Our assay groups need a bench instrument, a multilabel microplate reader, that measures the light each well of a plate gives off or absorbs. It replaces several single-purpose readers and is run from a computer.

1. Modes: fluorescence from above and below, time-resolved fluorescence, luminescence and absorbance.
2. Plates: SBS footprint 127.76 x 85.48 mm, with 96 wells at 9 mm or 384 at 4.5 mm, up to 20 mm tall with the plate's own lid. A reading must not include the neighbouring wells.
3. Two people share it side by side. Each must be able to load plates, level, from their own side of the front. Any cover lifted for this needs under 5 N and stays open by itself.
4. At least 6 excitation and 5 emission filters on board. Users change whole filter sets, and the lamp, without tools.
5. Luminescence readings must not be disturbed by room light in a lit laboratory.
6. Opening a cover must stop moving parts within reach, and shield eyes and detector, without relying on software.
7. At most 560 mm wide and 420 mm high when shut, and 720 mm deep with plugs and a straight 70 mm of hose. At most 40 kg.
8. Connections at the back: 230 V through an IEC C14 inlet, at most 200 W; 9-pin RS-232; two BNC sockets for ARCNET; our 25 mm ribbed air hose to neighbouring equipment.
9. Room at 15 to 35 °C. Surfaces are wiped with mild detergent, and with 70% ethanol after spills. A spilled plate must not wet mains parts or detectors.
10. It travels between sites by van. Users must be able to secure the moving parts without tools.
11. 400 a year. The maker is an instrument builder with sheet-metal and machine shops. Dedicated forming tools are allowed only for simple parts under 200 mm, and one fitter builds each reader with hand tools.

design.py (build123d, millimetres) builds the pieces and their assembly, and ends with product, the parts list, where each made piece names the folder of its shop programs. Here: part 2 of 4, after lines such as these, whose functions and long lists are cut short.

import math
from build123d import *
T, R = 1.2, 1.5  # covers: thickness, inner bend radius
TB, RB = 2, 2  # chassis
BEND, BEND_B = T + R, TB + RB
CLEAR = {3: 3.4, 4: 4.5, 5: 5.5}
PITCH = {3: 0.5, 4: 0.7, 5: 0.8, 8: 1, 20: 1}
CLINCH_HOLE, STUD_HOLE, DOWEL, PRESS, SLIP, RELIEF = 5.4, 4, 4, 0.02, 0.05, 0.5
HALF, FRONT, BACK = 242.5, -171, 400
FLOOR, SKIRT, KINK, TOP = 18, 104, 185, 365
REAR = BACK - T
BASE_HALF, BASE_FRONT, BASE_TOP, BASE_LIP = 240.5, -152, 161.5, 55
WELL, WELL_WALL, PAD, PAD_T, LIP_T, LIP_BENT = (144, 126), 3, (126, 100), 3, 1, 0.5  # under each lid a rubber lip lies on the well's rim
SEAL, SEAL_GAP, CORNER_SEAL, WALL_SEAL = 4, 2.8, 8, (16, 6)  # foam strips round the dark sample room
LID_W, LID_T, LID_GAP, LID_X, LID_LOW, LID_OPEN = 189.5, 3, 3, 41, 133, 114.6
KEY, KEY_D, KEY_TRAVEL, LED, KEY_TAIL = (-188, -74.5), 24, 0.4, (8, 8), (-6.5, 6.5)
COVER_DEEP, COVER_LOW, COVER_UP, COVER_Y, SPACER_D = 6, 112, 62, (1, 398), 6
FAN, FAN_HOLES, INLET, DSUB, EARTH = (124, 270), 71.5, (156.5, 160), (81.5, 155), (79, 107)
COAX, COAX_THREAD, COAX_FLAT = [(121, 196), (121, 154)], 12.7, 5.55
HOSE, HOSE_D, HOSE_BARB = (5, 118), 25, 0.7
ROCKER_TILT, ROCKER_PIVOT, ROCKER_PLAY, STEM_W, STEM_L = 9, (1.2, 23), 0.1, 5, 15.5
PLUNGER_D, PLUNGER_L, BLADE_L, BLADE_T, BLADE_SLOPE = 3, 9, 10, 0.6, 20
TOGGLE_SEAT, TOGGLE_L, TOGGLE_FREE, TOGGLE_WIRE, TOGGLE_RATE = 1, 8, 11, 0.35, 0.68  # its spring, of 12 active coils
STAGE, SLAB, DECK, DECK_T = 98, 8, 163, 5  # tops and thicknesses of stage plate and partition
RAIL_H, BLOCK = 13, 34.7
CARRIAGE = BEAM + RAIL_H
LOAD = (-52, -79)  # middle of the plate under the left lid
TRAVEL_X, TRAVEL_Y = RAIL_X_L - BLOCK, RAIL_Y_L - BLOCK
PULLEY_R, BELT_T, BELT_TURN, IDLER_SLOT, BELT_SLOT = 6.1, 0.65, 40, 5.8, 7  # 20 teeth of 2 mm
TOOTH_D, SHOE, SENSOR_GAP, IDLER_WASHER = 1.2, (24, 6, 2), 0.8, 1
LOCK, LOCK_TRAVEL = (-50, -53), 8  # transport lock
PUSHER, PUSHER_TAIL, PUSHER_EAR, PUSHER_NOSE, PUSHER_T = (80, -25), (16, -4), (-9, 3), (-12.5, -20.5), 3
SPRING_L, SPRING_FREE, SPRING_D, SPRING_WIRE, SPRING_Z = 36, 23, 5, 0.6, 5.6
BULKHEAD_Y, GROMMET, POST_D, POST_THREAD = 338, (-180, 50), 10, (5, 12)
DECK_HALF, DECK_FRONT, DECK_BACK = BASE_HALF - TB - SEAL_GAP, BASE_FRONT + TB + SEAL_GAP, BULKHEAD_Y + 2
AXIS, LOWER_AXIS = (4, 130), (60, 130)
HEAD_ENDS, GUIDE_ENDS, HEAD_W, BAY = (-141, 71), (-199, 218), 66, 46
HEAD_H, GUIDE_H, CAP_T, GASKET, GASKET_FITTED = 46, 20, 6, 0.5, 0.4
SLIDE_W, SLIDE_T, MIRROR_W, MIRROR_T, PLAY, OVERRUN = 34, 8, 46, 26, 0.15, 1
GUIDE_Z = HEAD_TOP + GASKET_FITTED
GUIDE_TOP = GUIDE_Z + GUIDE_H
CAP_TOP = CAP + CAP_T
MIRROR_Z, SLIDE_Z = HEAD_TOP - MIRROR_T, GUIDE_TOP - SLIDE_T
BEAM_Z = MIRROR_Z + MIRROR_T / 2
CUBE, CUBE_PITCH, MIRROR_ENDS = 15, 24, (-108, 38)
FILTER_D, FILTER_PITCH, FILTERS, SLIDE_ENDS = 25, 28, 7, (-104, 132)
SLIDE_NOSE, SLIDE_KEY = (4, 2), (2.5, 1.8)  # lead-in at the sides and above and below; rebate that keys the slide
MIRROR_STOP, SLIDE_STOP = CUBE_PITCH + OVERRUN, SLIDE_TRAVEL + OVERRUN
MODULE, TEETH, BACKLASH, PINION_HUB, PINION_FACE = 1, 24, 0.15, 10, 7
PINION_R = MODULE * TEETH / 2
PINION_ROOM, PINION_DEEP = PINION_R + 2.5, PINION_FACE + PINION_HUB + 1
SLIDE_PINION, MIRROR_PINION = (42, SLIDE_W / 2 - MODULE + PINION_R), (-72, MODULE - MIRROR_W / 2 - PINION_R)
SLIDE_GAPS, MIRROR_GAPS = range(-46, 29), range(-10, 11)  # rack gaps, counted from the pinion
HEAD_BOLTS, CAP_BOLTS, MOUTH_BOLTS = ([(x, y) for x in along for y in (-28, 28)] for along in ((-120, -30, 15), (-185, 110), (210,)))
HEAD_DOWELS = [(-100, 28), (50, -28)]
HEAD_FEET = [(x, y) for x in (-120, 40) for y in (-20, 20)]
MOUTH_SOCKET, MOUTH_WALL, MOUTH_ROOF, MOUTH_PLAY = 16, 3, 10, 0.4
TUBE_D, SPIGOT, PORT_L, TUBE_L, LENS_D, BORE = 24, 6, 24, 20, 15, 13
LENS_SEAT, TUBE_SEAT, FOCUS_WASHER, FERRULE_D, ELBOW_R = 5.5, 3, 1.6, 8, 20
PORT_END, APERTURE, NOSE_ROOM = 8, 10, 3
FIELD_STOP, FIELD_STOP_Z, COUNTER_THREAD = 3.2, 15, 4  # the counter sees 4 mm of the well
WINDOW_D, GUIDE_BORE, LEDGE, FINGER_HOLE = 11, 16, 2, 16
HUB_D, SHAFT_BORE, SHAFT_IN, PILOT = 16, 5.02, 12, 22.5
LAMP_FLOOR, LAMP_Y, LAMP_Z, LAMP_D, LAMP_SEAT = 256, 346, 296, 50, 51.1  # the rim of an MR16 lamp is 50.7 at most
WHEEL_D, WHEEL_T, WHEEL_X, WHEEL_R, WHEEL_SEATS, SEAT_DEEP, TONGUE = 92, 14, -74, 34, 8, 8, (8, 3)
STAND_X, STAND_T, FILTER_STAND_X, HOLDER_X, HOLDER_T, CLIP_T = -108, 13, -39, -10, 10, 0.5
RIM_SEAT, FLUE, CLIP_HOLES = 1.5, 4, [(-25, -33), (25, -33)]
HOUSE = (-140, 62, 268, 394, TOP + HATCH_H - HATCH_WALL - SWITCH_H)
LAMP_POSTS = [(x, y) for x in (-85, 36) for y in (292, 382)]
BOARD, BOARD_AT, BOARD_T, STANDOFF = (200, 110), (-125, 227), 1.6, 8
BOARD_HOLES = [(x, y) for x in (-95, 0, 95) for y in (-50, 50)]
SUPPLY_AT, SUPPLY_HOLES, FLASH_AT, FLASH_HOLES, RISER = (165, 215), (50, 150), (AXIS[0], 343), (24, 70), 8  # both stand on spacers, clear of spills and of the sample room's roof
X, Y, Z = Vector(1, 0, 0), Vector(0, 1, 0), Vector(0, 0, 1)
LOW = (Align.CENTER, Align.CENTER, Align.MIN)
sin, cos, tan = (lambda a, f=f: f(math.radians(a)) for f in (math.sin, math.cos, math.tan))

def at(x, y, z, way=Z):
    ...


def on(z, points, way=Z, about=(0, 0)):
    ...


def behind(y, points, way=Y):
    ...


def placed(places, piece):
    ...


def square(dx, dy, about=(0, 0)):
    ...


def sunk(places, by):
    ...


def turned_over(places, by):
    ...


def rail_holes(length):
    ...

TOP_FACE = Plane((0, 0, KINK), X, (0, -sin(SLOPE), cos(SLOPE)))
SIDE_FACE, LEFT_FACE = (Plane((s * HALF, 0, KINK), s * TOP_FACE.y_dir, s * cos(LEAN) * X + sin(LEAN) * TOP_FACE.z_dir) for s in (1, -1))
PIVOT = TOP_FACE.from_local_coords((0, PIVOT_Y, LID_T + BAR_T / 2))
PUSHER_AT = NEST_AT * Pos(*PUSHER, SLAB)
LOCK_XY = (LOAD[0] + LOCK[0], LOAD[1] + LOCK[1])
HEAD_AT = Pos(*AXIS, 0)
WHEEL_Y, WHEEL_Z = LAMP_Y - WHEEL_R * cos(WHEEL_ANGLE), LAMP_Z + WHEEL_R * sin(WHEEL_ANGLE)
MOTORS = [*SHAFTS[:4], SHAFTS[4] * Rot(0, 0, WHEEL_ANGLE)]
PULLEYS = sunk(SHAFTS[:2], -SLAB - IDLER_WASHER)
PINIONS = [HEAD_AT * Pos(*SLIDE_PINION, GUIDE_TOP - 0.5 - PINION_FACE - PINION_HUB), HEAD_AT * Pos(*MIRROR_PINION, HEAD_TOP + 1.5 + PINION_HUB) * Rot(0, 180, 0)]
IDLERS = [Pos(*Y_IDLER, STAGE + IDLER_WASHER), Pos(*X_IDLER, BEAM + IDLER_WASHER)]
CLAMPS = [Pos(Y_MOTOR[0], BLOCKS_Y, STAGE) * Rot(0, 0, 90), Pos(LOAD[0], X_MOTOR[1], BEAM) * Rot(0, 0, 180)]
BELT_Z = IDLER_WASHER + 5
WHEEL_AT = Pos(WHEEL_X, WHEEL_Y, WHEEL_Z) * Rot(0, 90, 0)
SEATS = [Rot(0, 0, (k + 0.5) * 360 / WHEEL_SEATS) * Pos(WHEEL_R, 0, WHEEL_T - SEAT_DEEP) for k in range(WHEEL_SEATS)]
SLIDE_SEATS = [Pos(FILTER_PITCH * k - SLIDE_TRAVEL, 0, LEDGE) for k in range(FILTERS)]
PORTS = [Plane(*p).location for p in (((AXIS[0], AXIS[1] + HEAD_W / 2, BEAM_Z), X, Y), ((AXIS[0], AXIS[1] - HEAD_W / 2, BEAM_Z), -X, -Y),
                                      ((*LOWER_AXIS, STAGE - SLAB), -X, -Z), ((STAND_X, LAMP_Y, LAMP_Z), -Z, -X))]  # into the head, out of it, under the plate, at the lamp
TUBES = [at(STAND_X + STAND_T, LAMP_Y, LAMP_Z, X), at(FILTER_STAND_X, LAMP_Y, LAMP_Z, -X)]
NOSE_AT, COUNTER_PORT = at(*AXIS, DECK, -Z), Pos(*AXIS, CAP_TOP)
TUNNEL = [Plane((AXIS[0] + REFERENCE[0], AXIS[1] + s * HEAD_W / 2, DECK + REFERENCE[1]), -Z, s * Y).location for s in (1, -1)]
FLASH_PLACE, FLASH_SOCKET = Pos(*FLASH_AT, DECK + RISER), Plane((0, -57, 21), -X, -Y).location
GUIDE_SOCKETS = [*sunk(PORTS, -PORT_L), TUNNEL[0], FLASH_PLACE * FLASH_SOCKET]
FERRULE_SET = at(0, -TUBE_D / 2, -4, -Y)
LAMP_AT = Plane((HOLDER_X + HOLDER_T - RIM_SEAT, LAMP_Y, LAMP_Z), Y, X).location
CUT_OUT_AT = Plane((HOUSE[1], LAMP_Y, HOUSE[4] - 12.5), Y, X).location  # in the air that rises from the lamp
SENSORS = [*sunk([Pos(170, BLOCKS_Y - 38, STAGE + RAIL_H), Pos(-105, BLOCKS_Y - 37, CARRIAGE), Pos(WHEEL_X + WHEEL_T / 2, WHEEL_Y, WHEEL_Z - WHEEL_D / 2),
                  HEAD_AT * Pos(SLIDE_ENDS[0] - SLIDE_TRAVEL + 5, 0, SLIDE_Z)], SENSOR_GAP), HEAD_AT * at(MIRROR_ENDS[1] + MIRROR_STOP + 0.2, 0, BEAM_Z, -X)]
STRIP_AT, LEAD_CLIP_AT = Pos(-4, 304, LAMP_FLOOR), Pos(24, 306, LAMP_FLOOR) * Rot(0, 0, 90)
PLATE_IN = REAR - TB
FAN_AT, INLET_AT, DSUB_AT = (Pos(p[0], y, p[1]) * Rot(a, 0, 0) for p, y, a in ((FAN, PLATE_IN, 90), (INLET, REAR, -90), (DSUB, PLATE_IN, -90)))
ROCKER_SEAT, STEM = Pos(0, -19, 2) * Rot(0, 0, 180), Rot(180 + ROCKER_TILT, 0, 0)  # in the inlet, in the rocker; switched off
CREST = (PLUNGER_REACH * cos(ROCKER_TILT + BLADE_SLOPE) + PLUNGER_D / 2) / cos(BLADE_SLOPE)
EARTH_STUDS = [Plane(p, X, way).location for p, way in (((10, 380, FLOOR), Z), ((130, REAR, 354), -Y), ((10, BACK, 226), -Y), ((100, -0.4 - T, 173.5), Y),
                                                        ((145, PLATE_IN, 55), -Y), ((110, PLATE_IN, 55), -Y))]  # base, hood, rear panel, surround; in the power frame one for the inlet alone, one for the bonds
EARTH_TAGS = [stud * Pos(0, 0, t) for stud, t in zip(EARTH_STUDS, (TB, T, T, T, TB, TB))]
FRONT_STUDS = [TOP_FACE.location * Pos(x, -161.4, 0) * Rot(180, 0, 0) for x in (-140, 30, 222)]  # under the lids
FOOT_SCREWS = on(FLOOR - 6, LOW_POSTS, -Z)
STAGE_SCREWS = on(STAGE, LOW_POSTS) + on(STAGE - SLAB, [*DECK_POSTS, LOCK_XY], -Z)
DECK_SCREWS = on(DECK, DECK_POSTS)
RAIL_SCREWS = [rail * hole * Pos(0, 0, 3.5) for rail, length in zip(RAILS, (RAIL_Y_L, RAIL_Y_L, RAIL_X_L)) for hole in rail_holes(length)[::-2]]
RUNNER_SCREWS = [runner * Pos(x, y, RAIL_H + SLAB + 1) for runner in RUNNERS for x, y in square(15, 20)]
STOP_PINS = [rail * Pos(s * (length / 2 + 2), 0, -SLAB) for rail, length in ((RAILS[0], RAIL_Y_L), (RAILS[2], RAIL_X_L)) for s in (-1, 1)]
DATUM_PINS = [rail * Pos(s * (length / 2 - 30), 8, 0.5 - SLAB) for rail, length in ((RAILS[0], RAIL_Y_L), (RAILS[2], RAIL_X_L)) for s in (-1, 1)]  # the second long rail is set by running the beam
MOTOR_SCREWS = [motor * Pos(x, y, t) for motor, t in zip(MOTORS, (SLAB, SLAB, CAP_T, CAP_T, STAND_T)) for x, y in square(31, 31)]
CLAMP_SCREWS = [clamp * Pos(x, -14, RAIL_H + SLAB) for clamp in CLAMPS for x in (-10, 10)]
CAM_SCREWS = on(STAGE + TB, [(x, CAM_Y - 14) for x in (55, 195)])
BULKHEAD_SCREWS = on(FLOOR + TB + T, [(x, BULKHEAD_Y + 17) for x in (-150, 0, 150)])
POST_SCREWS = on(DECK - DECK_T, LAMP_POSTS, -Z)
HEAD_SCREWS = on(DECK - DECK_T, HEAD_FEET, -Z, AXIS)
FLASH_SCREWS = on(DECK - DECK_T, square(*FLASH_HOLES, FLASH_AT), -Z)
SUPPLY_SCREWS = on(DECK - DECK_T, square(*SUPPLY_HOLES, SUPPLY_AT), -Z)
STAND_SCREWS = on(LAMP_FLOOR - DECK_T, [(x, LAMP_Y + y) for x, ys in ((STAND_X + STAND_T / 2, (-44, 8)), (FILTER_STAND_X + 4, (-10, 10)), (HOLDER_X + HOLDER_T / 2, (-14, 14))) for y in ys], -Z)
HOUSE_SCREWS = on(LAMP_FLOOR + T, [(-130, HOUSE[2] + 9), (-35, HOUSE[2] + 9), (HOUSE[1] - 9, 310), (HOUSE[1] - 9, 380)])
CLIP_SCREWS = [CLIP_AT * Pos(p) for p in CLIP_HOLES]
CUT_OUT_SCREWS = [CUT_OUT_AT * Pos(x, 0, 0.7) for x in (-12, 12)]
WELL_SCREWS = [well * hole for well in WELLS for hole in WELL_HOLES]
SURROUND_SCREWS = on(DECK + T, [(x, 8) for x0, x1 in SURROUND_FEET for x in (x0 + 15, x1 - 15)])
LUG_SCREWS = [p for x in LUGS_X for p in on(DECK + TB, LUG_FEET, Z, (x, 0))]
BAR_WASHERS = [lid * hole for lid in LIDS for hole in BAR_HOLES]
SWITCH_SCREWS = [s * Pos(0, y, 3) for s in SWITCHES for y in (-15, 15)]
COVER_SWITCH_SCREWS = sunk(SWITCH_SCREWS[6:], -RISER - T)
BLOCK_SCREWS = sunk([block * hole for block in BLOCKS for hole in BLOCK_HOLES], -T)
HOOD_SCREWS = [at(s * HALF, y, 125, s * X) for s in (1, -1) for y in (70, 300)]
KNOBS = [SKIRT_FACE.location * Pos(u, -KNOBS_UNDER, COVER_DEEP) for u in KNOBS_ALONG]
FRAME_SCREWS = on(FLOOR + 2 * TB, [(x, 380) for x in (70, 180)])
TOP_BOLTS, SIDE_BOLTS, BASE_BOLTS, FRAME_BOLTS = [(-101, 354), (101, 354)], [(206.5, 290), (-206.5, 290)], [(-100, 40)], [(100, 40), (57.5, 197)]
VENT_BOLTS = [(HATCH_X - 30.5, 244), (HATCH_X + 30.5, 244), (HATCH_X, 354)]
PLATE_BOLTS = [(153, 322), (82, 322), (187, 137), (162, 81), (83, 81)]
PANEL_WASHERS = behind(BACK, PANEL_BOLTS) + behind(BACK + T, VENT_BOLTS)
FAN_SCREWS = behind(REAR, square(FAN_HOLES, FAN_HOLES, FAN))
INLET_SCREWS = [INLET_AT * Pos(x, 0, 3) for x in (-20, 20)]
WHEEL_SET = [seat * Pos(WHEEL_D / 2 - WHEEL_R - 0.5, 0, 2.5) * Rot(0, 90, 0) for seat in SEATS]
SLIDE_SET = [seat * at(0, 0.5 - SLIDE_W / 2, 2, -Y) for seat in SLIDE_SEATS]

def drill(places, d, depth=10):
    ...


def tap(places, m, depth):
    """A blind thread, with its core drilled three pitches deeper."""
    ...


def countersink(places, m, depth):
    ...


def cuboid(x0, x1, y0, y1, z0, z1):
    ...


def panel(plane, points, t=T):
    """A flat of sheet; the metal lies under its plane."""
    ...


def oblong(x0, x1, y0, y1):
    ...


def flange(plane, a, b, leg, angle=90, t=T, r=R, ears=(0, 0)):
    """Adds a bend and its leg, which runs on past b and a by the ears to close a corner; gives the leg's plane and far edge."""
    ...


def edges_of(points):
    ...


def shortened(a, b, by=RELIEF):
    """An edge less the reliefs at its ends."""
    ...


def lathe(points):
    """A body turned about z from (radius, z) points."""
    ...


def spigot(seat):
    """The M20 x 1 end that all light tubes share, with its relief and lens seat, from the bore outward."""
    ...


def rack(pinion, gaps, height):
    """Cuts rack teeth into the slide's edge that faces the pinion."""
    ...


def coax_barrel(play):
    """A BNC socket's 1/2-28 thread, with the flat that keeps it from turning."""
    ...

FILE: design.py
def make_bulkhead():
    """Shuts the back of the sample room; a foam strip round its face covers its corners and fills the gap."""
    web = Plane.XZ.offset(-BULKHEAD_Y)
    corners = oblong(BEND - DECK_HALF, DECK_HALF - BEND, FLOOR + TB + BEND, DECK - DECK_T - SEAL_GAP - BEND)
    with BuildPart() as wall:
        add(panel(web, corners))
        for edge, leg in zip(edges_of(corners), (20.5, 8, 8, 8)):
            flange(web, *shortened(*edge), leg)
        drill(BULKHEAD_SCREWS, CLEAR[4], 2)
        drill(behind(BULKHEAD_Y, [GROMMET]), 20, 2)
    return wall.part


def make_partition():
    with BuildPart() as deck:
        with BuildSketch(Plane.XY.offset(DECK)):
            Polygon(*oblong(-DECK_HALF, DECK_HALF, DECK_FRONT, DECK_BACK), align=None)
            Polygon(*oblong(-100, 44, DECK_BACK, 394), align=None)
            fillet(vertices(), 1)
            with Locations(LOAD, (LOAD[0] + TRAVEL_X, LOAD[1])):
                RectangleRounded(*WELL, 4, mode=Mode.SUBTRACT)
        extrude(amount=-DECK_T)
        drill(DECK_SCREWS + POST_SCREWS, CLEAR[5])
        countersink(HEAD_SCREWS + FLASH_SCREWS + SUPPLY_SCREWS, 4, DECK_T)
        drill(SURROUND_SCREWS + LUG_SCREWS, 4)
        drill(SWITCH_SCREWS[:4] + WELL_SCREWS + on(DECK, BOARD_HOLES, Z, BOARD_AT), 3)
        drill([NOSE_AT], TUBE_D + 1)
    return deck.part


# Measuring head
def head_plan(ends, *pinions):
    """A bar with a bay round each pinion."""
    with BuildSketch() as plan:
        Polygon(*oblong(*ends, -HEAD_W / 2, HEAD_W / 2), align=None)
        with Locations(*pinions):
            Rectangle(BAY, BAY)
        inside = lambda v: math.isclose(abs(v.Y), HEAD_W / 2) and ends[0] + 3 < v.X < ends[1] - 3
        fillet([v for v in vertices() if not inside(v)], 2)
        fillet([v for v in vertices() if inside(v)], 8.5)
    return plan.sketch


def make_head():
    here = lambda places: [Pos(-AXIS[0], -AXIS[1], -DECK) * p for p in places]
    with BuildPart() as head:
        extrude(head_plan(HEAD_ENDS, MIRROR_PINION), HEAD_H)
        with BuildSketch(Plane.XY.offset(HEAD_H)):  # its ends stop the mirror slide
            Polygon(*oblong(MIRROR_ENDS[0] - MIRROR_STOP, MIRROR_ENDS[1] + MIRROR_STOP, -(MIRROR_W + PLAY) / 2, (MIRROR_W + PLAY) / 2), align=None)
            fillet(vertices(), 5.5)
            with Locations(MIRROR_PINION):
                Circle(PINION_ROOM)
        extrude(amount=-MIRROR_T, mode=Mode.SUBTRACT)
        drill([Pos()], 20, HEAD_H)
        drill(here(PORTS[:2]), 20, 11)
        drill(here(TUNNEL[:1]), 7, HEAD_W)
        drill(here(TUNNEL[:1]), FERRULE_D + SLIP)
        drill(here([TUNNEL[0] * FERRULE_SET]), 3)
        drill(here([TUNNEL[1], SENSORS[4]]), 8)
        drill(on(HEAD_H, HEAD_DOWELS), DOWEL + SLIP, 6)
        drill(on(HEAD_H, HEAD_DOWELS), DOWEL - 0.2, 8)
        tap(on(HEAD_H, HEAD_BOLTS), 4, 10)
        tap(on(0, HEAD_FEET, -Z), 4, 9)
    return head.part


def make_mirror_slide(teeth=True):
    """Three splitter cubes: 50 % and dichroic look down into the well, the third sends the light to the lower head."""
    stations = [(k * CUBE_PITCH, 0) for k in (-1, 0, 1)]
    floor = (MIRROR_T - CUBE) / 2
    with BuildPart() as slide:
        with BuildSketch():
            Polygon(*oblong(*MIRROR_ENDS, -MIRROR_W / 2, MIRROR_W / 2), align=None)
            fillet(vertices(), 6)
        extrude(amount=MIRROR_T)
        with BuildSketch(Plane.XY.offset(floor)), Locations(*stations):
            Rectangle(CUBE + 0.2, CUBE + 0.2)
            with GridLocations(CUBE - 3.6, CUBE - 3.6, 2, 2):
                Circle(3.2)
        extrude(amount=MIRROR_T, mode=Mode.SUBTRACT)
        drill(on(0, stations[:2]), WINDOW_D)
        drill([at(x, MIRROR_W / 2, MIRROR_T / 2, Y) for x, _ in stations] + [at(CUBE_PITCH, -MIRROR_W / 2, MIRROR_T / 2, -Y)], WINDOW_D, 18)
        if teeth:
            rack(MIRROR_PINION, MIRROR_GAPS, MIRROR_T)
    return slide.part


def make_slide_guide():
    """Its channel is shut at the inner end, which stops the slide, and runs out to the hood's side."""
    with BuildPart() as guide:
        extrude(head_plan(GUIDE_ENDS, SLIDE_PINION, MIRROR_PINION), GUIDE_H)
        with BuildSketch(Plane.XY.offset(GUIDE_H)):
            Polygon(*oblong(SLIDE_ENDS[0] - SLIDE_STOP, GUIDE_ENDS[1], -(SLIDE_W + PLAY) / 2, (SLIDE_W + PLAY) / 2), align=None)
            fillet(vertices().group_by(Axis.X)[0], 6.5)
        extrude(amount=-SLIDE_T, mode=Mode.SUBTRACT)
        drill(on(GUIDE_H, [SLIDE_PINION]), 2 * PINION_ROOM, PINION_DEEP)
        drill(on(0, [MIRROR_PINION]), 2 * PINION_ROOM, GUIDE_H)
        drill([Pos()], GUIDE_BORE, GUIDE_H)
        drill([Pos(SENSORS[3].position.X - AXIS[0], 0)], 8, GUIDE_H)
        drill(on(0, HEAD_BOLTS), CLEAR[4], GUIDE_H)
        drill(on(0, HEAD_DOWELS), DOWEL - PRESS, GUIDE_H)
        tap(on(GUIDE_H, CAP_BOLTS + MOUTH_BOLTS), 4, 11)
    return guide.part


def gasket(block, holes):
    """A black rubber sheet to the shape of a block's upper face."""
    face = block.faces().sort_by(Axis.Z)[-1]
    with BuildPart() as sheet:
        extrude(Pos(0, 0, -face.center().Z) * face, GASKET, -Z)
        drill(on(0, holes + HEAD_DOWELS), CLEAR[4])
    return sheet.part


def make_head_gasket():
    return gasket(make_head(), HEAD_BOLTS)


def make_cap_gasket():
    return gasket(make_slide_guide(), CAP_BOLTS + MOUTH_BOLTS)


def make_emission_slide(teeth=True):
    with BuildPart() as slide:
        with BuildSketch():
            Polygon(*oblong(*SLIDE_ENDS, -SLIDE_W / 2, SLIDE_W / 2), align=None)
            chamfer(vertices().group_by(Axis.X)[0], SLIDE_NOSE[0])
        extrude(amount=SLIDE_T)
        with BuildSketch(Plane.XZ):
            Polygon(*oblong(*SLIDE_ENDS, 0, SLIDE_T), align=None)
            chamfer(vertices().group_by(Axis.X)[0], SLIDE_NOSE[1])
        extrude(amount=SLIDE_W, both=True, mode=Mode.INTERSECT)
        add(cuboid(*SLIDE_ENDS, -SLIDE_W, SLIDE_KEY[0] - SLIDE_W / 2, 0, SLIDE_KEY[1]), mode=Mode.SUBTRACT)
        with Locations(*SLIDE_SEATS):
            Cylinder(FILTER_D / 2 + 0.05, SLIDE_T, align=LOW, mode=Mode.SUBTRACT)
        drill(SLIDE_SEATS, FILTER_D - 3)
        drill([Pos(SLIDE_ENDS[1] - 14, 0)], FINGER_HOLE)
        drill(SLIDE_SET, 3, 5)
        if teeth:
            rack(SLIDE_PINION, SLIDE_GAPS, SLIDE_T)
    return slide.part


def make_head_cap():
    with BuildPart() as cap:
        extrude(head_plan(GUIDE_ENDS, SLIDE_PINION, MIRROR_PINION), CAP_T)
        drill([Pos()], 20)
        drill(on(0, HEAD_BOLTS + CAP_BOLTS + MOUTH_BOLTS), CLEAR[4])
        drill(on(0, HEAD_DOWELS), DOWEL + SLIP)
        drill(on(0, [SLIDE_PINION, MIRROR_PINION]), PILOT)
        countersink(on(0, square(31, 31, SLIDE_PINION) + square(31, 31, MIRROR_PINION), -Z), 3, CAP_T)
    return cap.part


def make_mouthpiece():
    """Sits over the guide's end and fills the hood's slot; its funnel takes the slide only the right way round."""
    end, half = GUIDE_ENDS[1], HEAD_W / 2 + MOUTH_PLAY
    throat = oblong(-SLIDE_W / 2 - MOUTH_PLAY, SLIDE_W / 2 + MOUTH_PLAY, SLIDE_Z - MOUTH_PLAY, GUIDE_TOP + MOUTH_PLAY)
    with BuildPart() as mouth:
        add(cuboid(end - MOUTH_SOCKET, HALF, -half - MOUTH_WALL, half + MOUTH_WALL, GUIDE_Z - MOUTH_PLAY - MOUTH_WALL, CAP_TOP + MOUTH_ROOF))
        split(bisect_by=Plane(HEAD_AT.inverse() * SIDE_FACE.offset(-T - 1).location), keep=Keep.BOTTOM)
        add(cuboid(end - MOUTH_SOCKET, end, -half, half, GUIDE_Z - MOUTH_PLAY, CAP_TOP), mode=Mode.SUBTRACT)
        with BuildSketch(Plane.YZ.offset(end)):
            Polygon(*throat, align=None)
            Polygon(*oblong(-SLIDE_W, SLIDE_KEY[0] - SLIDE_W / 2 - MOUTH_PLAY, 0, SLIDE_Z + SLIDE_KEY[1] - MOUTH_PLAY), align=None, mode=Mode.SUBTRACT)
        extrude(amount=5, mode=Mode.SUBTRACT)
        with BuildSketch(Plane.YZ.offset(end + 5)):
            Polygon(*throat, align=None)
        extrude(amount=12, taper=-25, mode=Mode.SUBTRACT)
        drill(on(CAP_TOP + MOUTH_ROOF, MOUTH_BOLTS), CLEAR[4], MOUTH_ROOF)
    return mouth.part


def make_pinion():
    base, root, tip = PINION_R * cos(20), PINION_R - 1.25 * MODULE, PINION_R + MODULE
    involute = lambda r: math.degrees(math.sqrt((r / base) ** 2 - 1) - math.acos(base / r))
    half = lambda r: 90 / TEETH + involute(PINION_R) - involute(max(r, base))
    flank = lambda side, radii: [(r * cos(half(r)), side * r * sin(half(r))) for r in radii]
    radii = [base + (tip - base) * k / 4 for k in range(5)]
    with BuildSketch() as tooth:
        with BuildLine():
            for side in (-1, 1):
                Line(*flank(side, (root - 0.5, base)))
                Spline(*flank(side, radii))
            ThreePointArc(*flank(-1, [tip]), (tip, 0), *flank(1, [tip]))
            Line(*flank(-1, [root - 0.5]), *flank(1, [root - 0.5]))
        make_face()
    with BuildPart() as pinion:
        Cylinder(HUB_D / 2, PINION_HUB, align=LOW)
        with BuildSketch(Plane.XY.offset(PINION_HUB)):
            Circle(root)
            with PolarLocations(0, TEETH):
                add(tooth.sketch)
        extrude(amount=PINION_FACE)
        Hole(SHAFT_BORE / 2)
        drill([at(0, HUB_D / 2, PINION_HUB / 2, Y)], 3, 7)
    return pinion.part


def make_lens_port():
    """Holds a lens in front of a light guide, whose end is pushed in and held by a set screw."""
    r, bore = TUBE_D / 2, (FERRULE_D + SLIP) / 2
    with BuildPart() as port:
        add(lathe([*spigot(LENS_SEAT), (r, PORT_L - 0.5), (r - 0.5, PORT_L), (bore, PORT_L), (bore, PORT_L - PORT_END), (BORE / 2, PORT_L - PORT_END)]))
        drill([Pos(0, 0, PORT_L) * FERRULE_SET], 3)
    return port.part


def make_counter_port():
    """Its lens images the well on a field stop, which keeps the neighbours' light from the counter."""
    r = TUBE_D / 2
    with BuildPart() as port:
        add(lathe([*spigot(LENS_SEAT), (r, PORT_L), (FIELD_STOP / 2, PORT_L), (FIELD_STOP / 2, FIELD_STOP_Z), (BORE / 2, FIELD_STOP_Z)]))
        tap([Pos(0, 0, PORT_L)], 20, COUNTER_THREAD + 1)
    return port.part


def make_nose():
    """Ends flush with the partition's underside."""
    r = TUBE_D / 2
    with BuildPart() as nose:
        add(lathe([*spigot(LENS_SEAT), (r, DECK_T - 0.5), (r - 0.5, DECK_T), (APERTURE / 2, DECK_T), (APERTURE / 2, NOSE_ROOM), (BORE / 2, NOSE_ROOM)]))
    return nose.part


# Lamp unit
def make_light_tube():
    r = TUBE_D / 2
    with BuildPart() as tube:
        add(lathe([*spigot(TUBE_SEAT), (r, TUBE_L - 0.5), (r - 0.5, TUBE_L), (BORE / 2, TUBE_L)]))
    return tube.part


def make_lamp_plate():
    with BuildPart() as plate:
        with BuildSketch(Plane.XY.offset(LAMP_FLOOR)):
            Polygon(*oblong(HOUSE[0], HOUSE[1] + 2, HOUSE[2] - 2, HOUSE[3]), align=None)
            fillet(vertices(), 3)
        extrude(amount=-DECK_T)
        drill(on(LAMP_FLOOR, LAMP_POSTS), CLEAR[5])
        drill(STAND_SCREWS, CLEAR[4])
        drill(HOUSE_SCREWS, 4)
        drill([STRIP_AT], 3)
        drill(SENSORS[2:3], 8, 25)
    return plate.part


def make_lamp_house():
    x0, x1, y0, y1, top = HOUSE
    front, right, low = Plane.XZ.offset(-y0), Plane((x1, 0, 0), Y, X), LAMP_FLOOR + BEND
    with BuildPart() as house:
        add(panel(front, oblong(x0, x1 - BEND, low, top)))
        flange(front, (x1 - BEND, low), (x1 - BEND, top), y1 - y0 - BEND)
        flange(front, (x0, low), (x1 - 20, low), 13)
        flange(right, (y0 + 20, low), (y1, low), 13)
        add(panel(front, oblong(-20 - T, 45 + T, top - BEND, top)), mode=Mode.SUBTRACT)
        flange(front, (45, top - BEND), (-20, top - BEND), 14)  # carries the hatch's switch
        with BuildSketch(right), Locations(((y0 + y1) / 2, LAMP_Z + 4)), GridLocations(7, 19, 14, 4):
            SlotOverall(15, 3.5, rotation=90)
        extrude(amount=-T, mode=Mode.SUBTRACT)
        drill(HOUSE_SCREWS, CLEAR[4], 2)
        drill(SWITCH_SCREWS[4:6] + CUT_OUT_SCREWS, CLEAR[3], 5)
        drill([CUT_OUT_AT], 14, 2)
    return house.part


def upright(x, t, y0, y1, top, screws):
    """A block that stands across the lamp's axis, screwed from under the lamp plate."""
    with BuildPart() as block:
        with BuildSketch(Plane.YZ.offset(x)):
            Polygon(*oblong(y0, y1, LAMP_FLOOR, top), align=None)
            fillet(vertices().group_by(Axis.Y)[-1], 3)
        extrude(amount=t)
        tap(sunk(screws, DECK_T), 4, 9)
    return block.part


def make_motor_stand():
    with BuildPart() as stand:
        add(upright(STAND_X, STAND_T, WHEEL_Y - 28, LAMP_Y + 16, WHEEL_Z + 28, STAND_SCREWS[:2]))
        drill(MOTORS[4:], PILOT, STAND_T)
        drill(MOTOR_SCREWS[16:], CLEAR[3], STAND_T)
        drill(PORTS[3:], 20, STAND_T)
    return stand.part


def make_filter_stand():
    with BuildPart() as stand:
        add(upright(FILTER_STAND_X, 8, LAMP_Y - 16, LAMP_Y + 16, LAMP_Z + 16, STAND_SCREWS[2:4]))
        drill(TUBES[1:], 20)
    return stand.part


def make_lamp_holder():
    with BuildPart() as holder:
        add(upright(HOLDER_X, HOLDER_T, LAMP_Y - 30, LAMP_Y + 30, LAMP_Z + 30, STAND_SCREWS[4:]))
        drill([LAMP_AT], LAMP_D - 6)
        with BuildSketch(Plane(LAMP_AT)):
            SlotCenterPoint((0, LAMP_D), (0, (LAMP_SEAT - LAMP_D) / 2), LAMP_SEAT)  # the lamp's rim slides down into this seat
        extrude(amount=HOLDER_T, mode=Mode.SUBTRACT)
        add(cuboid(HOLDER_X, HOLDER_X + FLUE, LAMP_Y - 13, LAMP_Y + 13, LAMP_Z, TOP), mode=Mode.SUBTRACT)  # lets the hot air rise
        drill(CLIP_SCREWS, 3, 11)
    return holder.part


def make_lamp_clip():
    """A fork whose arms press on the rim from both sides; their tips lead it in."""
    inner, outer = LAMP_D / 2 - 2, 30
    with BuildPart() as clip:
        with BuildSketch():
            Polygon(*oblong(-outer, outer, -39, 0), align=None)
            RectangleRounded(2 * inner, 55, 3, mode=Mode.SUBTRACT)
            with Locations(*CLIP_HOLES):
                Circle(CLEAR[3] / 2, mode=Mode.SUBTRACT)
        extrude(amount=-CLIP_T)
        for a, b in ((outer, inner), (-inner, -outer)):
            flange(Plane.XY, (a, 0), (b, 0), 4, -25, CLIP_T, 4 * CLIP_T)
    return clip.part


def make_filter_wheel():
    with BuildPart() as wheel:
        Cylinder(WHEEL_D / 2, WHEEL_T, align=LOW)
        with Locations(*SEATS):
            Cylinder(LENS_D / 2 + 0.05, SEAT_DEEP, align=LOW, mode=Mode.SUBTRACT)
        drill(SEATS, LENS_D - 3)
        drill(WHEEL_SET, 3, 5)
        drill([Pos(WHEEL_D / 2 + 1, 0)], 12, WHEEL_T)  # the home sensor finds this notch
        with BuildSketch(), Locations((WHEEL_D / 2 - 6.5, 0)):
            SlotCenterToCenter(WHEEL_D, TONGUE[0] + 0.1)  # drops over the hub's tongue
        extrude(amount=TONGUE[1] + 0.1, mode=Mode.SUBTRACT)
        Hole(CLEAR[4] / 2)
    return wheel.part


def make_wheel_hub():
    with BuildPart() as hub:
        with Locations((0, 0, -20)):
            Cylinder(HUB_D / 2, 20 + TONGUE[1], align=LOW)
        with Locations(*[(0, s * (TONGUE[0] + HUB_D) / 2, 0) for s in (-1, 1)]):
            Box(2 * HUB_D, HUB_D, HUB_D, align=LOW, mode=Mode.SUBTRACT)
        Hole(2)
        drill([Pos(0, 0, -20)], SHAFT_BORE, SHAFT_IN)
        drill([at(0, HUB_D / 2, -15, Y)], 3, 7)
    return hub.part


def make_controller():
    with BuildPart() as board:
        Box(*BOARD, BOARD_T, align=LOW)
        drill(on(0, BOARD_HOLES), 3.2)
    return board.part

# Bought parts
HEADS = {"ISO4762": {3: (5.5, 3, 2.5), 4: (7, 4, 3), 5: (8.5, 5, 4)}, "ISO7380": {3: (5.7, 1.65, 2), 4: (7.6, 2.2, 2.5), 5: (9.5, 2.75, 3)}}
NUTS = {3: (5.5, 2.4), 4: (7, 3.2), 5: (8, 4.7), 8: (13, 4)}
WASHERS = {3: (7, 0.5, 3.2), 4: (9, 0.8, 4.3), 5: (10, IDLER_WASHER, 5.3)}


def hexagon(across, z0, z1):
    return panel(Plane.XY.offset(z1), [(across / 2 / cos(30) * cos(60 * k), across / 2 / cos(30) * sin(60 * k)) for k in range(6)], z1 - z0)


def rod(d, z0, z1, bore=0):
    return lathe([(bore / 2, z0), (d / 2, z0), (d / 2, z1), (bore / 2, z1)])


def make_fastener(standard, m, length):
    with BuildPart() as part:
        if standard in HEADS:
            d, h, key = HEADS[standard][m]
            crown = [(d / 2, h - 0.3), (d / 2 - 0.3, h)] if standard == "ISO4762" else [(d / 2, 0.35), (d / 2.7, 0.7 * h), (d / 4.5, h)]
            add(lathe([(0, -length), (m / 2, -length), (m / 2, 0), (d / 2, 0), *crown, (0, h)]))
            add(hexagon(key, h / 2, h), mode=Mode.SUBTRACT)
        elif standard == "ISO10642":
            add(lathe([(0, -length), (m / 2, -length), (m / 2, -0.62 * m), (1.12 * m, 0), (0, 0)]))
            add(hexagon(m / 2 + 0.5, -0.4 * m, 0), mode=Mode.SUBTRACT)
        elif standard == "ISO4026":
            add(rod(m, -length, 0))
            add(hexagon(m / 2, -1.5, 0), mode=Mode.SUBTRACT)
        elif standard == "ISO4017":
            add([rod(m, -length, 0), hexagon(NUTS[m][0], 0, 0.7 * m)])
        elif standard in ("ISO4032", "ISO4035"):
            add(hexagon(NUTS[m][0], 0, NUTS[m][1]))
            Hole(m / 2)
        elif standard in ("ISO7089", "NYLON"):
            d, h, bore = WASHERS[m]
            add(rod(d, 0, h, bore))
        elif standard == "CLINCH":
            add([rod(7.9, 0, 2, m), rod(CLINCH_HOLE, -0.9, 0, m)])
        else:
            add(rod(m, 0, length))
    return part.part


def make_shoulder_screw():
    with BuildPart() as screw:
        add([rod(3, -5, 0), rod(4, 0, 3.2), rod(7, 3.2, 6.2)])
        add(hexagon(2.5, 4.5, 6.2), mode=Mode.SUBTRACT)
    return screw.part


def make_spring_pin(deeper):
    r = DOWEL / 2
    return lathe([(0, -deeper), (r, -deeper), *[(r - neck, SPRING_Z + dz) for neck, dz in ((0, -0.7), (0.6, -0.7), (0.6, 0.7), (0, 0.7))], (r, 8), (0, 8)])


def make_thumb_screw():
    with BuildPart() as screw:
        add([rod(4, -10, 0), lathe([(0, 0), (6, 0), (6, 1.5), (4.5, 2.5), (4.5, 4.5), (7.5, 5.5), (7.5, 8.8), (6.8, 9.5), (0, 9.5)])])
        with PolarLocations(7.9, 16):
            Cylinder(0.9, 12, align=LOW, mode=Mode.SUBTRACT)
    return screw.part


def make_foot():
    return lathe([(2.75, 0), (2.75, 6), (15, 6), (13, 6 - FLOOR), (6, 6 - FLOOR), (6, 0)])


def rail_bar(length, play):
    w, n = 6 + play, 5 + play
    half = [(w, -play), (w, 3.6), (n, 4.6), (n, 5.4), (w, 6.4), (w, 8 + play)]
    return panel(Plane.YZ.offset(length / 2), half + [(-y, z) for y, z in half[::-1]], length)


def make_rail(length):
    with BuildPart() as rail:
        add(rail_bar(length, 0))
        with Locations(*sunk(rail_holes(length), -8)):
            CounterBoreHole(1.75, 3, 4.5)
    return rail.part


def make_runner():
    with BuildPart() as runner:
        add([cuboid(-10.85, 10.85, -13.5, 13.5, 3, RAIL_H), cuboid(-BLOCK / 2, BLOCK / 2, -13, 13, 3, RAIL_H - 0.5)])
        add(rail_bar(BLOCK, 0.15), mode=Mode.SUBTRACT)
        drill(on(RAIL_H, square(15, 20)), 3, 3.5)
    return runner.part


def make_motor():
    with BuildPart() as motor:
        Box(42.3, 42.3, 34, align=(Align.CENTER, Align.CENTER, Align.MAX))
        chamfer(edges().filter_by(Axis.Z), 4.5)
        add(rod(22, 0, 2))
        drill([Pos()], 5.2, 7)
        drill(on(0, square(31, 31)), 3, 4.5)
    return motor.part


def make_motor_shaft():
    with BuildPart() as shaft:
        add(rod(5, -6.8, 24))
        add(cuboid(-3, 3, 2, 3, 9, 24), mode=Mode.SUBTRACT)
    return shaft.part


def toothed(z0, z1, bore):
    with BuildPart() as wheel:
        add(rod(2 * PULLEY_R, z0, z1, bore))
        with PolarLocations(PULLEY_R - 0.2, 20):
            Cylinder(0.55, 2 * z1, mode=Mode.SUBTRACT)
        add([rod(16, z0 - 1, z0, bore), rod(16, z1, z1 + 1, bore)])
    return wheel.part


def make_pulley():
    with BuildPart() as pulley:
        add([toothed(1.5, 8.5, 5), rod(HUB_D, 9.5, 16.5, 5)])
        drill([at(0, HUB_D / 2, 13, Y)], 3, 7)
    return pulley.part


def make_belt(length):  # teeth left off
    with BuildPart() as belt:
        with BuildSketch(Plane.XY.offset(2)), Locations((length / 2, 0)):
            SlotCenterToCenter(length, 2 * (PULLEY_R + BELT_T))
            SlotCenterToCenter(length, 2 * PULLEY_R, mode=Mode.SUBTRACT)
        extrude(amount=6)
    return belt.part


def make_microplate():
    """SBS plate, wells 96."""
    with BuildPart() as plate:
        for size, corner, height in (((127.76, 85.48), 3, 2.41), ((124, 82), 2, 14.35)):
            with BuildSketch():
                RectangleRounded(*size, corner)
            extrude(amount=height)
        with BuildSketch(Plane.XY.offset(3.5)), GridLocations(9, 9, 12, 8):
            Circle(3.3)
        extrude(amount=12, mode=Mode.SUBTRACT)
    return plate.part


def make_lens(radius, thickness, seat=LENS_SEAT):
    flat, r = seat - SPIGOT, LENS_D / 2
    pole, rim = (0, flat - thickness), (r, flat - thickness + radius - math.sqrt(radius ** 2 - r ** 2))
    with BuildPart() as lens:
        with BuildSketch(Plane.XZ):
            with BuildLine():
                Polyline(pole, (0, flat), (r, flat), rim)
                TangentArc(pole, rim, tangent=(1, 0))
            make_face()
        revolve(axis=Axis.Z)
    return lens.part


def stub(thread, length, d, height):
    """A round unit that screws in by its nose."""
    return lathe([(0, -length), (thread / 2, -length), (thread / 2, 0), (d / 2, 0), (d / 2, height - 1), (d / 2 - 1, height), (0, height)])


def make_angled_end():
    """The end of a light guide whose fibres are laid round a right angle inside it."""
    bend = Solid.revolve(Face(Wire.make_circle(5, Plane.XY.offset(6))), 90, Axis((ELBOW_R, 0, 6), Y))
    with BuildPart() as end:
        add([rod(FERRULE_D, -7, 0), rod(10, 0, 6), bend, at(ELBOW_R, 0, ELBOW_R + 6, X) * rod(10, 0, 6)])
    return end.part


def make_flash_lamp():
    with BuildPart() as flash:
        Box(44, 98, 42, align=LOW)
        add(FLASH_SOCKET * rod(TUBE_D, -8, 0))
        drill(on(0, square(*FLASH_HOLES)), 4, 9)
        drill([FLASH_SOCKET], FERRULE_D + SLIP, 9)
        drill([FLASH_SOCKET * FERRULE_SET], 3)
    return flash.part


def make_lamp():  # the reflector as two cones
    with BuildPart() as lamp:
        add(lathe([(0, 8), (3, 10), (3, 21), (8, 21), (17, 12), (21, 0), (LAMP_D / 2, 0), (LAMP_D / 2, 2), (22.5, 2), (18.5, 14), (8, 24), (7, 37), (0, 37)]))
        add(Pos(0, LAMP_D / 2 - 0.3) * rod(4, 0, 1.6))
        with Locations((0, -2.65, 37), (0, 2.65, 37)):  # GU5.3
            Cylinder(0.75, 7, align=LOW)
    return lamp.part


def make_lamp_socket():
    with BuildPart() as socket:
        add([rod(22, 37, 43), cuboid(-8, 8, -8, 8, 43, 51)])
        drill(on(37, [(0, -2.65), (0, 2.65)]), 1.5, 8)
    return socket.part


def make_terminal_strip():
    with BuildPart() as strip:
        Box(18, 18, 5, align=LOW)
        with GridLocations(1, 12, 1, 2):
            Box(18, 6, 13, align=LOW)
        drill(on(13, square(9, 12)), 4, 2)
        Hole(1.6)
    return strip.part


def make_cut_out():
    with BuildPart() as cut_out:
        with BuildSketch():
            SlotOverall(32, 8)
        extrude(amount=0.7)
        add([rod(20.2, 0, 2.1), rod(15, 0, 11), cuboid(-6.4, -5.6, -3.15, 3.15, 11, 20), cuboid(5.6, 6.4, -3.15, 3.15, 11, 20), cuboid(-6.4, 6.4, -3.15, 3.15, 10, 11)])
        add(placed(on(0.7, [(-12, 0), (12, 0)]), rod(6, 0, 2)), mode=Mode.SUBTRACT)
        drill(on(0, [(-12, 0), (12, 0)]), CLEAR[3])
    return cut_out.part


def make_earth_tag():
    with BuildPart() as tag:
        add([rod(8, 0, 1.6), cuboid(0, 8, -2, 2, 0, 1.6), at(7, 0, 2.1, X) * rod(4.2, 0, 7, 2.6)])
        Hole(2.15)
    return tag.part


def make_cable_clip():
    with BuildPart() as clip:
        add([cuboid(-9.5, 9.5, -9.5, 9.5, 0, 1), cuboid(-5.5, 5.5, -4, 4, 1, 10)])
        drill([at(0, 0, 5, Y)], 8)
    return clip.part


def make_grommet():
    """Its skin is pierced and closes on the cables."""
    return lathe([(6, 2), (12.5, 2), (12.5, 0), (10, 0), (10, -1.5), (12.5, -1.5), (12.5, -3.5), (7.5, -3.5), (7.5, 1.2), (6, 1.2)])


def make_partition_seal():
    """A strip round the partition's front and sides."""
    x, out = DECK_HALF, DECK_FRONT - SEAL
    return panel(Plane.XY.offset(DECK - 1), [(-x, DECK_BACK), (-x, DECK_FRONT), (x, DECK_FRONT), (x, DECK_BACK), (x + SEAL, DECK_BACK), (x + SEAL, out), (-x - SEAL, out), (-x - SEAL, DECK_BACK)], SEAL)


def make_wall_seal():
    """Laid round the bulkhead's face; it stands out by what floor, walls and partition squeeze it."""
    over = SEAL - SEAL_GAP
    with BuildPart() as seal:
        with BuildSketch(Plane.XZ.offset(-BULKHEAD_Y)):
            Polygon(*oblong(-DECK_HALF - SEAL, DECK_HALF + SEAL, FLOOR + TB - over, DECK - DECK_T + over), align=None)
            offset(amount=-WALL_SEAL[0], mode=Mode.SUBTRACT)
        extrude(amount=WALL_SEAL[1])
    return seal.part


def make_door_switch():
    with BuildPart() as switch:
        Box(8, 38, 3, align=LOW)
        Box(8, 20, 12, align=LOW)
        drill(on(0, [(0, -15), (0, 15)]), CLEAR[3])
        drill([Pos(0, 0, 12)], 3.2, 9)
    return switch.part


def key_piece(*solids):
    with BuildPart() as key:
        add(solids)
        drill([Pos(*LED, 1)], 4.1, 0.8)
    return key.part


def make_supply():
    with BuildPart() as supply:
        add([cuboid(-57.5, 57.5, -107.5, 90.5, 0, 30), cuboid(-43, 43, 90.5, 107.5, 0, 17)])
        with Locations((0, 99, 17)), GridLocations(9.5, 1, 10, 1):
            Box(1.5, 17, 8, align=LOW)
        drill(on(0, square(*SUPPLY_HOLES)), 4, 4)
    return supply.part


def make_standoff():
    with BuildPart() as standoff:
        add([hexagon(5.5, 0, STANDOFF), rod(3, -5, 0)])
        drill([Pos(0, 0, STANDOFF)], 3, 6)
    return standoff.part


def make_fan_frame():
    with BuildPart() as frame:
        with BuildSketch(Plane.XY, Plane.XY.offset(21)):
            RectangleRounded(80, 80, 3.5)
        extrude(amount=4)
        add([rod(79.6, 0, 25), *placed(on(0, square(FAN_HOLES, FAN_HOLES)), rod(8, 0, 25))])
        Hole(38.2)
        add([rod(35, 0, 3), cuboid(-39, 39, -2, 2, 0, 3), cuboid(-2, 2, -39, 39, 0, 3)])
        drill(on(0, square(FAN_HOLES, FAN_HOLES)), 4.3, 25)
    return frame.part


def make_fan_rotor():
    with BuildPart() as rotor:
        add(rod(35, 3.4, 24.5))
        with PolarLocations(26, 7), Locations(Pos(0, 0, 14) * Rot(45, 0, 0)):
            Box(21, 21, 1.2)
    return rotor.part


def c14(grow):
    return [(s * (x + grow), 3 + y + grow * math.copysign(1, y)) for s in (1, -1) for x, y in [(7.3, -8.3), (12.3, -3.3), (12.3, 8.3)][::s]]


def ridge(half, below):
    """Both slopes of the switch's blade, so far below its face."""
    return [(y, -CREST - below - abs(y) * tan(BLADE_SLOPE)) for y in (-half, 0, half)]


def make_inlet():
    """Mains inlet C14 between its switch and its fuse drawer."""
    with BuildPart() as inlet:
        with BuildSketch():
            Polygon((-15, -35), (15, -35), (26, 0), (15, 35), (-15, 35), (-26, 0), align=None)
            fillet(vertices(), 4)
        extrude(amount=3)
        with BuildSketch():
            RectangleRounded(27.6, 61.6, 2.3)
        extrude(amount=-28)
        add([panel(Plane.XY.offset(3), c14(0), 16.5), cuboid(-9.8, 9.8, -28, -10, -6, 3), cuboid(-12, 12, 14, 30, 2.4, 3)], mode=Mode.SUBTRACT)
        with Locations((-7, 5, -13.5), (7, 5, -13.5), (0, 1, -13.5)):
            Box(2, 4, 15, align=LOW)
        countersink(on(3, [(-20, 0), (20, 0)]), 3, 3)
        with BuildSketch(Plane(ROCKER_SEAT * Plane.YZ.location)):  # the well's walls stop the stem, its floor carries the blade
            Polygon(*[(s * (STEM_W / 2 / cos(ROCKER_TILT) + h * tan(ROCKER_TILT)), -h) for s in (-1, 1) for h in (2 * CREST, 0)[::s]], align=None)
            Polygon(*ridge(CREST, BLADE_T), (CREST, 0), (-CREST, 0), align=None, mode=Mode.INTERSECT)
        extrude(amount=STEM_W / 2 + RELIEF, both=True, mode=Mode.SUBTRACT)
        with Locations(ROCKER_SEAT):
            Cylinder((ROCKER_PIVOT[0] + ROCKER_PLAY) / 2, ROCKER_PIVOT[1] + RELIEF, rotation=(0, 90, 0), mode=Mode.SUBTRACT)
    return inlet.part


def make_rocker():
    with BuildPart() as rocker:
        add(panel(Plane.YZ.offset(9.6), [(-8.3, 1.5), (0, 1.8), (8.3, 4.4), (7.5, -2), (-7, -4)], 19.2))
        Cylinder(ROCKER_PIVOT[0] / 2, ROCKER_PIVOT[1], rotation=(0, 90, 0))
        with Locations(STEM):
            Box(STEM_W, STEM_W, STEM_L, align=LOW)
        drill([STEM * Pos(0, 0, STEM_L)], PLUNGER_D + ROCKER_PLAY, STEM_L - TOGGLE_SEAT)
    return rocker.part


def make_rocker_plunger():
    with BuildPart() as plunger:
        Cylinder(PLUNGER_D / 2, PLUNGER_L - PLUNGER_D / 2, align=LOW)
        with Locations((0, 0, PLUNGER_L - PLUNGER_D / 2)):
            Sphere(PLUNGER_D / 2)
    return plunger.part


def make_contact_blade():
    return panel(Plane.YZ.offset(STEM_W / 2), ridge(BLADE_L / 2, BLADE_T) + ridge(BLADE_L / 2, 0)[::-1], STEM_W)


def make_plug():
    with BuildPart() as plug:
        add([panel(Plane.XY.offset(4), c14(-0.1), 17.5), cuboid(-14, 14, -7, 13, 4, 36)])
        with Locations((0, 3, 36)):
            Cone(8, 4.5, 20, align=LOW)
        with Locations((-7, 5, -13.5), (7, 5, -13.5), (0, 1, -13.5)):
            Box(2, 4, 16, align=LOW, mode=Mode.SUBTRACT)
    return plug.part


def make_serial_socket():
    with BuildPart() as socket:
        add([cuboid(-6.2, 6.2, -15.4, 15.4, -3, 0), cuboid(-5, 5, -9, 9, -9, -3)])
        with BuildSketch() as shell:
            Polygon((-4.65, -7.8), (4.65, -9.45), (4.65, 9.45), (-4.65, 7.8), align=None)
            fillet(vertices(), 3)
            offset(amount=-0.5, mode=Mode.SUBTRACT)
        extrude(amount=6)
        with Locations(*[(1.4 * (-1) ** k, 1.37 * k, 0) for k in range(-4, 5)]):
            Cylinder(0.5, 5, align=LOW)
        drill(on(0, [(0, -12.5), (0, 12.5)]), 3)
    return socket.part


def make_jack_screw():
    with BuildPart() as screw:
        add([hexagon(4.8, 0, 4.5), rod(3, -5, 0)])
        drill([Pos(0, 0, 4.5)], 2.8, 3.5)
    return screw.part


def make_coax_socket():
    with BuildPart() as socket:
        add([lathe([(0, -12), (3, -12), (3, 0), (7.5, 0), (7.5, 1.2), (4.8, 1.2), (4.8, 15), (4.1, 15), (4.1, 8), (2.3, 8), (2.3, 13), (0, 13)]), coax_barrel(0)])
    return socket.part


def make_coax_nut():
    with BuildPart() as nut:
        add(hexagon(16, 0, 2.5))
        Hole(COAX_THREAD / 2)
    return nut.part


def make_terminator():
    return lathe([(4.8, 6), (7, 6), (7, 18), (5.8, 18), (5.8, 35), (5, 36), (0, 36), (0, 15), (4.8, 15)])


def make_hose():  # leads off to equipment beside the reader
    r = HOSE_D / 2
    ribs = [(r - drop, 4 * k + 0.3 + dz) for k in range(-3, 18) for drop, dz in ((2, 0), (0, 1), (0, 2.4), (2, 3.4))]
    return lathe([(r - 3.5, ribs[0][1]), *ribs, (r - 3.5, ribs[-1][1])])


# name: standard, diameter, length, places. Set screws, pivot screws and the screws of the stage go in with thread locker.
FASTENERS = {
    "Foot screw": ("ISO4762", 5, 16, FOOT_SCREWS),
    "Stage screw": ("ISO4762", 5, 16, STAGE_SCREWS),
    "Deck screw": ("ISO4762", 5, 12, DECK_SCREWS + on(LAMP_FLOOR, LAMP_POSTS)),
    "Post screw": ("ISO7380", 5, 12, POST_SCREWS),
    "Rail screw": ("ISO4762", 3, 10, RAIL_SCREWS),
    "Runner screw": ("ISO4762", 3, 12, RUNNER_SCREWS),
    "Clamp screw": ("ISO4762", 3, 16, CLAMP_SCREWS),
    "Belt screw": ("ISO4026", 3, 8, [clamp * at(0, -PULLEY_R - BELT_T - SHOE[2] - 8, BELT_Z, -Y) for clamp in CLAMPS]),
    "Stop pin": ("ISO2338", 4, 20, STOP_PINS),
    "Datum pin": ("ISO2338", 4, 10, DATUM_PINS),
    "Head dowel": ("ISO2338", 4, 30, on(GUIDE_Z - 5, HEAD_DOWELS, Z, AXIS)),
    "Drive motor screw": ("ISO4762", 3, 12, MOTOR_SCREWS[:8]),
    "Cap motor screw": ("ISO10642", 3, 10, MOTOR_SCREWS[8:16]),
    "Wheel motor screw": ("ISO4762", 3, 16, MOTOR_SCREWS[16:]),
    "Hub screw": ("ISO4026", 3, 5, [p * at(0, 7, 13, Y) for p in PULLEYS] + [p * at(0, 7, PINION_HUB / 2, Y) for p in PINIONS] + [WHEEL_AT * at(0, 7, -15, Y)]),
    "Idler screw": ("ISO7380", 5, 30, sunk(IDLERS, -10)),
    "Idler washer": ("ISO7089", 5, 0, turned_over(IDLERS, IDLER_WASHER + SLAB) + sunk(IDLERS, IDLER_WASHER)),
    "Idler nut": ("ISO4032", 5, 0, turned_over(IDLERS, 2 * IDLER_WASHER + SLAB)),
    "Sensor nut": ("ISO4035", 8, PITCH[8], [*sunk(SENSORS[:2], RAIL_H - SENSOR_GAP), Pos(WHEEL_X + WHEEL_T / 2, WHEEL_Y, LAMP_FLOOR),
                                            *turned_over(SENSORS[3:4], GUIDE_H - SLIDE_T - SENSOR_GAP), HEAD_AT * at(HEAD_ENDS[1], 0, BEAM_Z, X)]),
    "Bracket screw": ("ISO4762", 4, 8, CAM_SCREWS + BULKHEAD_SCREWS + FRAME_SCREWS),
    "Deck bracket screw": ("ISO4762", 4, 6, HOUSE_SCREWS + SURROUND_SCREWS + LUG_SCREWS),
    "Under screw": ("ISO7380", 4, 12, STAND_SCREWS),
    "Head screw": ("ISO10642", 4, 12, HEAD_SCREWS),
    "Flash screw": ("ISO10642", 4, 20, FLASH_SCREWS),
    "Supply screw": ("ISO10642", 4, 16, SUPPLY_SCREWS),
    "Head bolt": ("ISO4762", 4, 35, on(CAP_TOP, HEAD_BOLTS, Z, AXIS)),
    "Cap screw": ("ISO4762", 4, 16, on(CAP_TOP, CAP_BOLTS, Z, AXIS)),
    "Mouth screw": ("ISO4762", 4, 25, on(CAP_TOP + MOUTH_ROOF, MOUTH_BOLTS, Z, AXIS)),
    "Ferrule screw": ("ISO4026", 3, 8, [socket * FERRULE_SET for socket in GUIDE_SOCKETS]),
    "Wheel filter screw": ("ISO4026", 3, 4, [WHEEL_AT * p for p in WHEEL_SET]),
    "Slide filter screw": ("ISO4026", 3, 4, [Pos(*AXIS, SLIDE_Z) * p for p in SLIDE_SET[:-1]]),
    "Small screw": ("ISO4762", 3, 8, SWITCH_SCREWS[:6] + CLIP_SCREWS + [STRIP_AT * Pos(0, 0, 5)] + WELL_SCREWS),
    "Cover switch screw": ("ISO7380", 3, 16, COVER_SWITCH_SCREWS),
    "Cut-out screw": ("ISO4762", 3, 6, CUT_OUT_SCREWS),
    "Small nut": ("ISO4032", 3, 0, turned_over(SWITCH_SCREWS[4:6], 3 + T) + turned_over(CUT_OUT_SCREWS, 0.7 + T) + turned_over(SWITCH_SCREWS[6:], 3)),
    "Board screw": ("ISO4762", 3, 6, on(DECK + STANDOFF + BOARD_T, BOARD_HOLES, Z, BOARD_AT)),
    "Bar washer": ("NYLON", 3, 0, BAR_WASHERS),
    "Bar screw": ("ISO7380", 3, 8, sunk(BAR_WASHERS, -WASHERS[3][1])),
    "Lid pin": ("ISO2338", 4, 24, [at(LID_X - 12, PIVOT.Y, PIVOT.Z, X)]),
    "Block screw": ("ISO4762", 3, 6, BLOCK_SCREWS),
    "Hood screw": ("ISO7380", 4, 8, HOOD_SCREWS),
    "Panel washer": ("ISO7089", 4, 0, PANEL_WASHERS),
    "Panel screw": ("ISO4762", 4, 8, sunk(PANEL_WASHERS, -WASHERS[4][1]) + behind(REAR, PLATE_BOLTS)),
    "Fan screw": ("ISO4762", 4, 35, FAN_SCREWS),
    "Fan nut": ("ISO4032", 4, 0, turned_over(FAN_SCREWS, TB + 25)),
    "Inlet screw": ("ISO10642", 3, 10, INLET_SCREWS),
    "Inlet nut": ("ISO4032", 3, 0, turned_over(INLET_SCREWS, TB + 3)),
    "Earth stud": ("ISO4017", 5, 20, behind(PLATE_IN, [EARTH], -Y)),
    "Earth nut": ("ISO4032", 5, 0, behind(REAR, [EARTH]) + behind(REAR + NUTS[5][1], [EARTH])),
    "Clinch stud": ("STUD", 4, 10, EARTH_STUDS + FRONT_STUDS),
    "Stud nut": ("ISO4032", 4, 0, sunk(EARTH_TAGS, -2.8) + sunk(FRONT_STUDS, -T - TB)),
    "Base nut": ("CLINCH", 4, 0, turned_over(HOOD_SCREWS, HALF - BASE_HALF + TB) + behind(PLATE_IN, BASE_BOLTS, -Y) + turned_over(FRAME_SCREWS, 2 * TB) + turned_over(BULKHEAD_SCREWS, T + TB)),
    "Frame nut": ("CLINCH", 4, 0, behind(PLATE_IN - TB, PLATE_BOLTS + FRAME_BOLTS, -Y)),
    "Hood nut": ("CLINCH", 4, 0, behind(REAR - T, TOP_BOLTS + VENT_BOLTS[2:] + SIDE_BOLTS, -Y) + turned_over(KNOBS, COVER_DEEP + T)),
    "Panel nut": ("CLINCH", 4, 0, behind(REAR, VENT_BOLTS[:2], -Y)),
}


def fasteners(name):
    return placed(FASTENERS[name][3], make_fastener(*FASTENERS[name][:3]))


if __name__ == "__main__":
    SLIDE_AT, KEY_AT = Pos(*AXIS, SLIDE_Z), TOP_FACE.location * Pos(KEY)
    SPRING_AT = PUSHER_AT * at(PUSHER_EAR[0], PUSHER_EAR[1] + 2, SPRING_Z, Y)
    PIVOTS = [at(LID_X + s * (LID_W + LID_GAP / 2), PIVOT.Y, PIVOT.Z, s * X) for s in (-1, 1)]
    ROCKER_AT, LOCK_AT = INLET_AT * ROCKER_SEAT, Pos(*LOCK_XY, CARRIAGE + SLAB + LOCK_TRAVEL)
    TOGGLE_AT, PLUNGER_AT = (ROCKER_AT * STEM * Pos(0, 0, TOGGLE_SEAT + z) for z in (0, TOGGLE_L))
